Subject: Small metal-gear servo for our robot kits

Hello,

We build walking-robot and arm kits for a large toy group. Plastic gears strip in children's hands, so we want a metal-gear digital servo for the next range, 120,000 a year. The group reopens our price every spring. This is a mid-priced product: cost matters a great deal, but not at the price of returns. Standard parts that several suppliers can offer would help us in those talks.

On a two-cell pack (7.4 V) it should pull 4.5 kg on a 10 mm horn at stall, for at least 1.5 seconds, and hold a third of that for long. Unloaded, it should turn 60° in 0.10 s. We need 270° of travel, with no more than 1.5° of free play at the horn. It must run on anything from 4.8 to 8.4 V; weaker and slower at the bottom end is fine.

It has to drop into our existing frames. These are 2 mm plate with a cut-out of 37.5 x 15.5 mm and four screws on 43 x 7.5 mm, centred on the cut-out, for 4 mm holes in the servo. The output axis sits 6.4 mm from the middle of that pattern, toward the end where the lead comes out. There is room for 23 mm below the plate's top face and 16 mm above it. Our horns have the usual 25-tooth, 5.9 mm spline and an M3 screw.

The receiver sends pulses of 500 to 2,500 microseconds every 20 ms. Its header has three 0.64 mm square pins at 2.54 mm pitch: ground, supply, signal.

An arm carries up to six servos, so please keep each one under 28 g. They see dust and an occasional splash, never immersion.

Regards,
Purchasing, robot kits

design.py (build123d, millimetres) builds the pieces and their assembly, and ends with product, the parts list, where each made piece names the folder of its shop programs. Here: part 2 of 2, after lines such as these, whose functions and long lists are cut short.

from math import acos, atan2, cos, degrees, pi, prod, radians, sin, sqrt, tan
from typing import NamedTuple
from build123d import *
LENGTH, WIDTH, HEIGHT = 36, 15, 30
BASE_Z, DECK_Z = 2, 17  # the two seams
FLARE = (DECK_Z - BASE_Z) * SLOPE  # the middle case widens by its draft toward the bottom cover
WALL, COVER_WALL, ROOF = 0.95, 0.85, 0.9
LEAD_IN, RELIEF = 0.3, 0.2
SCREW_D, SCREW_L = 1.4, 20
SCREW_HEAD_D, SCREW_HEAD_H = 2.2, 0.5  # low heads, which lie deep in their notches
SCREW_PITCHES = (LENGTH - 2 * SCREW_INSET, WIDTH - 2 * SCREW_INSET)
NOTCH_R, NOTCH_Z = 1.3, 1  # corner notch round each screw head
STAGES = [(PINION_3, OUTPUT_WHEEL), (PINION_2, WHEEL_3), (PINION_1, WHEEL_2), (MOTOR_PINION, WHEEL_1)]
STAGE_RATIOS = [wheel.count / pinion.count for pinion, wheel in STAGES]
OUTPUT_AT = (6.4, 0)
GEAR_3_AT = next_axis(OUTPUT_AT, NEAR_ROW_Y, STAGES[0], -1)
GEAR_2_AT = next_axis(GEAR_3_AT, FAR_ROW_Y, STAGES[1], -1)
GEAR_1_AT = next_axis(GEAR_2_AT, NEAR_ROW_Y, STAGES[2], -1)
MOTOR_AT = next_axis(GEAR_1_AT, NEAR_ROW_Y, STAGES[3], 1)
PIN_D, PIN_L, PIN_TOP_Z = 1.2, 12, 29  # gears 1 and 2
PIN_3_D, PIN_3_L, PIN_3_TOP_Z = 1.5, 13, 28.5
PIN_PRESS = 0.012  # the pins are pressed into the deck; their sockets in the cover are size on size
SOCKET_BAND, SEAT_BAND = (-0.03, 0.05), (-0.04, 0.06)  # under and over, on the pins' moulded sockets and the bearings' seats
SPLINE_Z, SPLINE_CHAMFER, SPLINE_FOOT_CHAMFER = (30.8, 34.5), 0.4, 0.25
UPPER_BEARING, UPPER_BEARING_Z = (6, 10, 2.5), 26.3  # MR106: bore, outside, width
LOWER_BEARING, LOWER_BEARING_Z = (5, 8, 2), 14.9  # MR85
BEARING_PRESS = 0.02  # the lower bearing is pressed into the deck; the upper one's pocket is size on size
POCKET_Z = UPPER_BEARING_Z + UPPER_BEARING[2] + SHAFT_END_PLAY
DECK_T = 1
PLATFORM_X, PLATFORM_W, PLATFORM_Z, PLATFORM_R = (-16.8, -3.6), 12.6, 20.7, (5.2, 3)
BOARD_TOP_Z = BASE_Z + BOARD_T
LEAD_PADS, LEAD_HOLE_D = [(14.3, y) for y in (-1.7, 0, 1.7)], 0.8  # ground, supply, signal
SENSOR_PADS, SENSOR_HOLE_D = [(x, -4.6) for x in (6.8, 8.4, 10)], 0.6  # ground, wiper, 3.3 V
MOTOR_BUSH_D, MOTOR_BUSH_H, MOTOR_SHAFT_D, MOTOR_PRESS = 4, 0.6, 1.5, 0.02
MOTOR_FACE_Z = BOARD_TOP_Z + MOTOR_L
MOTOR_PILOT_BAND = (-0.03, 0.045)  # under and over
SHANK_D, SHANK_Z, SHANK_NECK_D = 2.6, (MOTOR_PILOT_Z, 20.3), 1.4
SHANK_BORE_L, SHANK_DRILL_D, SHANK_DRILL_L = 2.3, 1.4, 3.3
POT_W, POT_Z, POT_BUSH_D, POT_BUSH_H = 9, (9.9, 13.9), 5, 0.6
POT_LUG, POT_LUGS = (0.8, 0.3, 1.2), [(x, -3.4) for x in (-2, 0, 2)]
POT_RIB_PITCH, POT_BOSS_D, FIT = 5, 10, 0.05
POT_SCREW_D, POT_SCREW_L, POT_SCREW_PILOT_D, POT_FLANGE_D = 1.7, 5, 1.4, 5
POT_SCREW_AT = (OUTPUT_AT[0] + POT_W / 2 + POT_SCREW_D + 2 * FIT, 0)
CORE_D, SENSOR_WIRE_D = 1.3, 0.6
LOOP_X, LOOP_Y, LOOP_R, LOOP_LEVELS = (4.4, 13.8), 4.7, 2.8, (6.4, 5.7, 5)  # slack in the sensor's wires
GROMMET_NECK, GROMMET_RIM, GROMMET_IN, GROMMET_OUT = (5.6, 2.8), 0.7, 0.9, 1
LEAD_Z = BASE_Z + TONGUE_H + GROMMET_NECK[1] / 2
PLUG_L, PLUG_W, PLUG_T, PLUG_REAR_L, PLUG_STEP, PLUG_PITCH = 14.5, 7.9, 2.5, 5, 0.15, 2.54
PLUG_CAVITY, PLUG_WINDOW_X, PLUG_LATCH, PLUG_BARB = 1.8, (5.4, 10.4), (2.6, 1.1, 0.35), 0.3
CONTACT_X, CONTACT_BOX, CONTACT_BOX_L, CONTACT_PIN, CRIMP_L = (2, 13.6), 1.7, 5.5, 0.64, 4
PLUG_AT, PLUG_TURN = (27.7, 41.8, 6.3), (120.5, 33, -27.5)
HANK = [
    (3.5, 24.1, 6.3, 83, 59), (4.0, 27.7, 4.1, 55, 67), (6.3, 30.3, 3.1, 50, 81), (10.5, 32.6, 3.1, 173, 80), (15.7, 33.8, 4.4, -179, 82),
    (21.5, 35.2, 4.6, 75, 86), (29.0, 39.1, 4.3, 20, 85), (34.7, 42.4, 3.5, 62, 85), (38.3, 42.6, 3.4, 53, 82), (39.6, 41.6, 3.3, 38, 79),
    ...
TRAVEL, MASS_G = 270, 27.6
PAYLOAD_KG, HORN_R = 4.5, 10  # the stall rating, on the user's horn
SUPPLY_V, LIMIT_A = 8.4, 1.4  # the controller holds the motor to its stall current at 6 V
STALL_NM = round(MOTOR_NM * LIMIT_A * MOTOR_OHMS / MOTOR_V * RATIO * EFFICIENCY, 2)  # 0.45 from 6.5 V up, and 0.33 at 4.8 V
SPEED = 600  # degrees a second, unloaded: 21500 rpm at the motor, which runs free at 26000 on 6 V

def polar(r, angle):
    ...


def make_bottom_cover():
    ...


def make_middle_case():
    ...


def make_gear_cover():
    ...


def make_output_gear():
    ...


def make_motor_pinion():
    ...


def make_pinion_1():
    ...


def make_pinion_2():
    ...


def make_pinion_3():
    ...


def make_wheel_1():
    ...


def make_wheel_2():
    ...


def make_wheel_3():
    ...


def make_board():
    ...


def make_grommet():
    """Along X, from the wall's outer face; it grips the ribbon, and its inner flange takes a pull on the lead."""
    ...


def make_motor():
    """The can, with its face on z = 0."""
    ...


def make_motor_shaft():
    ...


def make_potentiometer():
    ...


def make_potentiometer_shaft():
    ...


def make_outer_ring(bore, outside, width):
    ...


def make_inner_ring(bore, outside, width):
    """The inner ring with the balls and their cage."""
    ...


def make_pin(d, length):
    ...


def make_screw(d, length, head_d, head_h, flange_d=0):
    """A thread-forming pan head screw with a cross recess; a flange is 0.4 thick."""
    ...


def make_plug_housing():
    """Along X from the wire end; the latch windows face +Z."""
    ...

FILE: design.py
def make_plug_contact():
    with BuildPart() as contact:
        with BuildSketch(Plane.YZ.offset(CONTACT_X[1])):
            Rectangle(CONTACT_BOX, CONTACT_BOX)
        extrude(amount=-CONTACT_BOX_L)
        with BuildSketch(Plane.YZ.offset(CONTACT_X[0])):  # the crimp
            RectangleRounded(CONTACT_BOX, CONTACT_BOX - 0.3, 0.5)
        extrude(amount=CRIMP_L)
        with BuildSketch(Plane.YZ.offset(CONTACT_X[0])):
            Rectangle(CONTACT_BOX - 0.5, CONTACT_BOX - 2 * (PLUG_BARB + FIT))
        extrude(amount=CONTACT_X[1] - CONTACT_X[0] - CONTACT_BOX_L)
        with BuildSketch(Plane.YZ.offset(CONTACT_X[1])):
            Rectangle(CONTACT_PIN, CONTACT_PIN)
        extrude(amount=-CONTACT_BOX_L, mode=Mode.SUBTRACT)
    return contact.part


def mesh_turns():
    """The turn of gear 3, gear 2, gear 1 and the motor at which each pinion's teeth lie in its wheel's gaps."""
    axes, turns = [OUTPUT_AT, GEAR_3_AT, GEAR_2_AT, GEAR_1_AT, MOTOR_AT], [0]
    for (pinion, wheel), driven, driver in zip(STAGES, axes, axes[1:]):
        line = degrees(atan2(driver[1] - driven[1], driver[0] - driven[0]))
        turns.append((line + 180 + 180 / pinion.count - (turns[-1] - line) * wheel.count / pinion.count) % (360 / pinion.count))
    return turns[1:]


if __name__ == "__main__":
    lying = Plane((0, 0, WIDTH / 2 + FLARE), x_dir=(0, 1, 0), z_dir=(1, 0, 0)).location
    output = lying * Pos(*OUTPUT_AT)
    gear_3, gear_2, gear_1, rotor = (lying * Pos(*at) * Rot(Z=turn) for at, turn in zip((GEAR_3_AT, GEAR_2_AT, GEAR_1_AT, MOTOR_AT), mesh_turns()))
    plug = Pos(PLUG_AT) * Rot(*PLUG_TURN)
    grommet_x = LENGTH / 2 + FLARE
    pin, contact = make_pin(PIN_D, PIN_L), make_plug_contact()
    case_screw = make_screw(SCREW_D, SCREW_L, SCREW_HEAD_D, SCREW_HEAD_H)

    assembly = Compound(children=[
        lying * make_middle_case(),  # Middle case-1
        lying * make_gear_cover(),  # Gear cover-1
        lying * make_bottom_cover(),  # Bottom cover-1
        *[lying * Pos(Z=NOTCH_Z) * place * Rot(X=180) * case_screw for place in GridLocations(*SCREW_PITCHES, 2, 2).locations],  # Case screw
        output * make_output_gear(),  # Output gear-1
        output * Pos(Z=UPPER_BEARING_Z) * make_outer_ring(*UPPER_BEARING),  # Upper bearing outer ring-1
        output * Pos(Z=UPPER_BEARING_Z) * make_inner_ring(*UPPER_BEARING),  # Upper bearing inner ring-1
        output * Pos(Z=LOWER_BEARING_Z) * make_outer_ring(*LOWER_BEARING),  # Lower bearing outer ring-1
        output * Pos(Z=LOWER_BEARING_Z) * make_inner_ring(*LOWER_BEARING),  # Lower bearing inner ring-1
        gear_3 * make_pinion_3(),  # Third pinion-1
        gear_3 * make_wheel_3(),  # Third wheel-1
        gear_2 * make_pinion_2(),  # Second pinion-1
        gear_2 * make_wheel_2(),  # Second wheel-1
        gear_1 * make_pinion_1(),  # First pinion-1
        gear_1 * make_wheel_1(),  # First wheel-1
        *[lying * Pos(*at, PIN_TOP_Z) * pin for at in (GEAR_1_AT, GEAR_2_AT)],  # Gear pin
        lying * Pos(*GEAR_3_AT, PIN_3_TOP_Z) * make_pin(PIN_3_D, PIN_3_L),  # Third gear pin-1
        lying * Pos(*MOTOR_AT, MOTOR_FACE_Z) * make_motor(),  # Motor-1
        rotor * Pos(Z=MOTOR_FACE_Z) * make_motor_shaft(),  # Motor shaft-1
        rotor * make_motor_pinion(),  # Motor pinion-1
        output * make_potentiometer(),  # Potentiometer-1
        output * make_potentiometer_shaft(),  # Potentiometer shaft-1
        lying * Pos(*POT_SCREW_AT, POT_Z[0]) * Rot(X=180) * make_screw(POT_SCREW_D, POT_SCREW_L, 3, 1.4, POT_FLANGE_D),  # Potentiometer screw-1
        lying * Pos(Z=BASE_Z) * make_board(),  # Control board-1
        lying * Pos(grommet_x, 0, LEAD_Z) * make_grommet(),  # Grommet-1
        plug * make_plug_housing(),  # Plug housing-1
        *[plug * Pos(Y=side * PLUG_PITCH) * contact for side in (-1, 0, 1)],  # Plug contact
    ])

    def spot(x, y, z, frame=lying):
        return (frame * Pos(x, y, z)).position

    def way(x, y, z, frame=lying):
        return (spot(x, y, z, frame) - frame.position).normalized()

    def lead_core(side, pad, finish):
        """One core of the ribbon: from its pad, through the grommet and the hank, to its contact in the plug."""
        inside = [(spot(*pad, BOARD_TOP_Z), way(1, 0, 1)), *((spot(x, side * CORE_D, LEAD_Z), way(1, 0, 0)) for x in (grommet_x - WALL - GROMMET_IN, grommet_x + GROMMET_OUT))]
        ends = [(spot(x, side * PLUG_PITCH, 0, plug), way(1, 0, 0, plug)) for x in (0, CONTACT_X[0])]
        across = [Vector(*polar(cos(radians(rise)), radians(bearing)), sin(radians(rise))) for *_, bearing, rise in HANK]
        line = [inside[-1][0], *(Vector(row[:3]) + side * CORE_D * a for row, a in zip(HANK, across)), ends[0][0]]
        hank = [(p, ((p - before).normalized() + (after - p).normalized()).normalized()) for before, p, after in zip(line, line[1:], line[2:])]
        return {"d": CORE_D, "finish": finish, "through": [["case", p, d] for p, d in inside + hank + ends]}

    def sensor_wire(lug, pad, z, finish):
        """From its lug to its pad in a loop 30 long, so that board and motor can be drawn right out of the case."""
        (left, right), down = LOOP_X, way(0, 0, -1)
        loop = [(left, LOOP_Y - LOOP_R, (0, 1)), (left + LOOP_R, LOOP_Y, (1, 0)), (right - LOOP_R, LOOP_Y, (1, 0)), (right, LOOP_Y - LOOP_R, (0, -1))]
        points = [(spot(OUTPUT_AT[0] + lug[0], lug[1], POT_Z[0] - POT_LUG[2]), down), *((spot(x, y, z), way(*to, 0)) for x, y, to in loop), (spot(*pad, BOARD_TOP_Z), way(-1, -1, -2))]
        return {"d": SENSOR_WIRE_D, "finish": finish, "through": [["case", p, d] for p, d in points]}

    def hinge(name, at, **more):
        return {"name": name, "type": "hinge", "on": "case", "moves": name, "at": spot(*at, DECK_Z), "axis": UP, **more}

    def thread(d, pitch, length):
        return [{"male": True, "d": d, "pitch": -pitch, "from": [0, 0, 0], "to": [0, 0, -length]}]

    def made(folder, material, finish, **more):
        return {"folder": folder, "material": material, "finish": finish, **more}

    def bought(name, material, finish, grams, **more):
        return {"bought": name, "material": material, "finish": finish, "grams": grams, **more}

    def put(copies, side, travel):
        return {"put": copies, "from": side, "travel": travel}

    def bore(at, z, d, size):
        return {"at": [at[0] + d / 2, at[1], z], "size": size}

    UP, DOWN = [1, 0, 0], [-1, 0, 0]
    CASE_SCREWS = [f"Case screw-{n}" for n in range(1, 5)]
    PINS = ["Gear pin-1", "Gear pin-2", "Third gear pin-1"]
    CONTACTS = [f"Plug contact-{n}" for n in range(1, 4)]
    MOTOR = "carbon-brush DC motor N10, 12 x 10 x 12, shaft 1.5, 6 V 1.4 A stall, 2.9 mN m, 26000 rpm"
    POT = "rotary potentiometer 5 kOhm, 9 mm, 330 degrees, no end stops, split flatted shaft"
    MR106, MR85 = "ball bearing MR106 open, 6 x 10 x 2.5", "ball bearing MR85 open, 5 x 8 x 2"
    PINION_STEEL = "case-hardening steel 16MnCr5"

    product = {
        "name": "Metal gear digital servo",
        "yearly": 120000,
        "pieces": {
            "Middle case": made("middle_case", "PA6-GF30", "black plastic"),
            "Gear cover": made("gear_cover", "PA6-GF30", "black plastic"),
            "Bottom cover": made("bottom_cover", "PA6-GF30", "black plastic"),
            "Output gear": made("output_gear", "brass C360", "brass"),
            "Third pinion": made("third_pinion", PINION_STEEL, "steel"),
            "Third wheel": made("third_wheel", "heat-treated steel 42CrMo4", "steel"),
            "Second pinion": made("second_pinion", PINION_STEEL, "steel"),
            "Second wheel": made("second_wheel", "brass C360", "brass"),
            "First pinion": made("first_pinion", PINION_STEEL, "steel"),
            "First wheel": made("first_wheel", "brass C360", "brass"),
            "Motor pinion": made("motor_pinion", "brass C360", "brass"),
            "Control board": made("control_board", "FR4", "green"),
            "Grommet": made("grommet", "TPE", "black rubber"),
            "Case screw": bought("thread-forming low pan head screw 1.4 x 20, cross recess", "steel", "zinc steel", 0.22, threads=thread(SCREW_D, 0.45, SCREW_L)),
            "Potentiometer screw": bought("thread-forming flange head screw PWA 1.7 x 5, flange 5, cross recess", "steel", "zinc steel", 0.18, threads=thread(POT_SCREW_D, 0.6, POT_SCREW_L)),
            "Gear pin": bought("hardened and ground dowel pin 1.2 x 12", "bearing steel 100Cr6", "steel", 0.11),
            "Third gear pin": bought("hardened and ground dowel pin 1.5 x 13", "bearing steel 100Cr6", "steel", 0.18),
            "Upper bearing outer ring": bought(MR106, "bearing steel 100Cr6", "steel", 0.28),
            "Upper bearing inner ring": bought(MR106, "bearing steel 100Cr6", "steel", 0.27),
            "Lower bearing outer ring": bought(MR85, "bearing steel 100Cr6", "steel", 0.13),
            "Lower bearing inner ring": bought(MR85, "bearing steel 100Cr6", "steel", 0.12),
            "Motor": bought(MOTOR, "steel", "zinc steel", 4.3),
            "Motor shaft": bought(MOTOR, "steel", "steel", 0.12),
            "Potentiometer": bought(POT, "PBT-GF30", "black plastic", 0.6),
            "Potentiometer shaft": bought(POT, "acetal (POM)", "black plastic", 0.1),
            "Plug housing": bought("JR servo plug housing, 3 ways, 2.54 pitch", "PA6", "black plastic", 0.2),
            "Plug contact": bought("JR servo plug crimp socket contact, 3 A", "phosphor bronze", "tin", 0.06),
        },
        "bodies": {  # each bearing's balls and cage turn with its inner ring
            "case": ["Middle case-1"],
            "output": ["Output gear-1", "Upper bearing inner ring-1", "Lower bearing inner ring-1", "Potentiometer shaft-1"],
            "gear 3": ["Third pinion-1", "Third wheel-1"],
            "gear 2": ["Second pinion-1", "Second wheel-1"],
            "gear 1": ["First pinion-1", "First wheel-1"],
            "rotor": ["Motor shaft-1", "Motor pinion-1"],
        },
        "joins": [
            *[[f"{n} pinion-1", f"{n} wheel-1", "press"] for n in ("First", "Second", "Third")],
            *[[name, "Plug housing-1", "snap"] for name in CONTACTS],
            ["Motor pinion-1", "Motor shaft-1", "press"],
            *[[name, "Middle case-1", "press"] for name in (*PINS, "Lower bearing outer ring-1")],
            ["Motor-1", "Middle case-1", "glue"],
            ["Motor-1", "Control board-1", "solder"],
        ],
        "joints": [
            hinge("output", OUTPUT_AT, range=[-TRAVEL / 2, TRAVEL / 2]),  # the controller's limits; there is no stop
            hinge("gear 3", GEAR_3_AT), hinge("gear 2", GEAR_2_AT), hinge("gear 1", GEAR_1_AT), hinge("rotor", MOTOR_AT),
        ],
        "couples": [
            {"follows": "gear 3", "drive": "output", "ratio": -STAGE_RATIOS[0], "between": ["Third pinion-1", "Output gear-1"]},
            {"follows": "gear 2", "drive": "gear 3", "ratio": -STAGE_RATIOS[1], "between": ["Second pinion-1", "Third wheel-1"]},
            {"follows": "gear 1", "drive": "gear 2", "ratio": -STAGE_RATIOS[2], "between": ["First pinion-1", "Second wheel-1"]},
            {"follows": "rotor", "drive": "gear 1", "ratio": -STAGE_RATIOS[3], "between": ["Motor pinion-1", "First wheel-1"]},
        ],
        # The motor bears a third of its stall torque for long.
        "drives": [{"joint": "output", "by": ["Motor-1", "Motor shaft-1"], "rated": round(STALL_NM / 3, 2), "peak": STALL_NM, "speed": SPEED, "brake": False}],
        # The tool point lies on a horn that the user fits, and the payload is the stall load, with no reserve
        "tools": [{"on": "Output gear-1", "at": spot(HORN_R, 0, SPLINE_Z[1], output), "payload_kg": PAYLOAD_KG}],
        # Rails:  V+, 4.8 to 8.4 V and 1.9 A at most, from the receiver on the red core, back on the brown one (J1).
        #         3.3 V, 10 mA, from the regulator U2, for the controller U1 and the potentiometer.
        # Motor:  H-bridge Q1 to Q4 (20 V, 5 A), interlocked by Q5 and Q6; the motor's tags are soldered into the board (M1).
        #         It drives, coasts or brakes, and lets the current run on through its low sides between pulses.
        #         U1 reads the shunt R8 and holds the current to 1.4 A. It sums the current's square as the motor's heat,
        #         and after 2 s at stall allows a third of that current only. Its firmware is left out
        # Sensor: three wires from J2; the wiper goes to an analogue input of U1.
        # Pulse:  500 to 2500 microseconds on the orange core, to an interrupt input of U1. There is no holding brake, fan or stop button.
        "cables": [
            *[lead_core(*core) for core in zip((-1, 0, 1), LEAD_PADS, ("#4a2c26 plastic", "#d21e14 plastic", "#f9a614 plastic"))],
            *[sensor_wire(*wire) for wire in zip(POT_LUGS, SENSOR_PADS, LOOP_LEVELS, ("black plastic", "white plastic", "red plastic"))],
        ],
        "order": [  # the sensor's wires and the lead, with the grommet threaded on, are soldered before motor and board go in
            {"put": ["Middle case-1"]},
            put(PINS, UP, 15),
            put(["Lower bearing outer ring-1", "Lower bearing inner ring-1"], UP, 16),
            put(["Potentiometer-1", "Potentiometer shaft-1"], DOWN, 20),
            put(["Potentiometer screw-1"], DOWN, 15),
            {"group": "motor and board", "steps": [
                {"put": ["Motor-1", "Motor shaft-1"]}, put(["Motor pinion-1"], UP, 5), put(["Control board-1"], DOWN, 5)]},
            put(["@motor and board"], DOWN, 25),
            put(["Grommet-1"], DOWN, 8),
            put(["Output gear-1"], UP, 16),
            {"group": "third gear", "steps": [{"put": ["Third pinion-1"]}, put(["Third wheel-1"], UP, 5)]},
            put(["@third gear"], UP, 20),
            {"group": "first gear", "steps": [{"put": ["First wheel-1"]}, put(["First pinion-1"], UP, 6)]},
            put(["@first gear"], UP, 15),
            {"group": "second gear", "steps": [{"put": ["Second pinion-1"]}, put(["Second wheel-1"], UP, 5)]},
            put(["@second gear"], UP, 15),
            put(["Upper bearing outer ring-1", "Upper bearing inner ring-1"], UP, 10),
            put(["Gear cover-1"], UP, 20),  # it holds on pins, bearing and pads while the servo is turned over
            put(["Bottom cover-1"], DOWN, 6),
            put(CASE_SCREWS, DOWN, 23),
            {"group": "plug", "steps": [{"put": ["Plug housing-1"]}, put(CONTACTS, way(-1, 0, 0, plug), 15)]},
            put(["@plug"], [0, 0, 1], 20),
        ],
        "tolerances": {  # the bores that set the gears' centres, and the press that carries the motor's torque
            "Middle case": {"features": [
                *(bore(at, PLATFORM_Z - DECK_T, PIN_D - PIN_PRESS, SOCKET_BAND) for at in (GEAR_1_AT, GEAR_2_AT)),
                bore(GEAR_3_AT, DECK_Z - DECK_T, PIN_3_D - PIN_PRESS, SOCKET_BAND),
                bore(OUTPUT_AT, LOWER_BEARING_Z + LEAD_IN, LOWER_BEARING[1] - BEARING_PRESS, SEAT_BAND),
                bore(MOTOR_AT, MOTOR_FACE_Z + LEAD_IN, MOTOR_BUSH_D, MOTOR_PILOT_BAND)]},
            "Gear cover": {"features": [
                *(bore(at, PIN_TOP_Z - LEAD_IN, PIN_D, SOCKET_BAND) for at in (GEAR_1_AT, GEAR_2_AT)),
                bore(GEAR_3_AT, PIN_3_TOP_Z, PIN_3_D, SOCKET_BAND),
                bore(OUTPUT_AT, POCKET_Z - LEAD_IN, UPPER_BEARING[1], SEAT_BAND)]},
            "Motor pinion": {"features": [bore((0, 0), SHANK_Z[0] + SHANK_BORE_L / 2, MOTOR_SHAFT_D - MOTOR_PRESS, "H7")]},
        },
        "show": [
            {"move": {"output": TRAVEL / 2}, "seconds": 1.2},
            {"move": {"output": -TRAVEL / 2}, "seconds": 2},
            {"move": {"output": 60}, "seconds": 1.2},
            {"move": {"output": -30}, "seconds": 0.8},
            {"move": {"output": 0}, "seconds": 0.8},
        ],
        "spec": {
            "grams": MASS_G,
            "volts": SUPPLY_V,
            "mates": [["Output gear-1", "M3"]],
            "loads": [{"joint": "output", "newton_metres": STALL_NM}, {"on": "Output gear-1", "newtons": 1000 * STALL_NM / HORN_R, "way": [0, 0, -1], "at": spot(*OUTPUT_AT, SPLINE_Z[1])}],
        },
    }
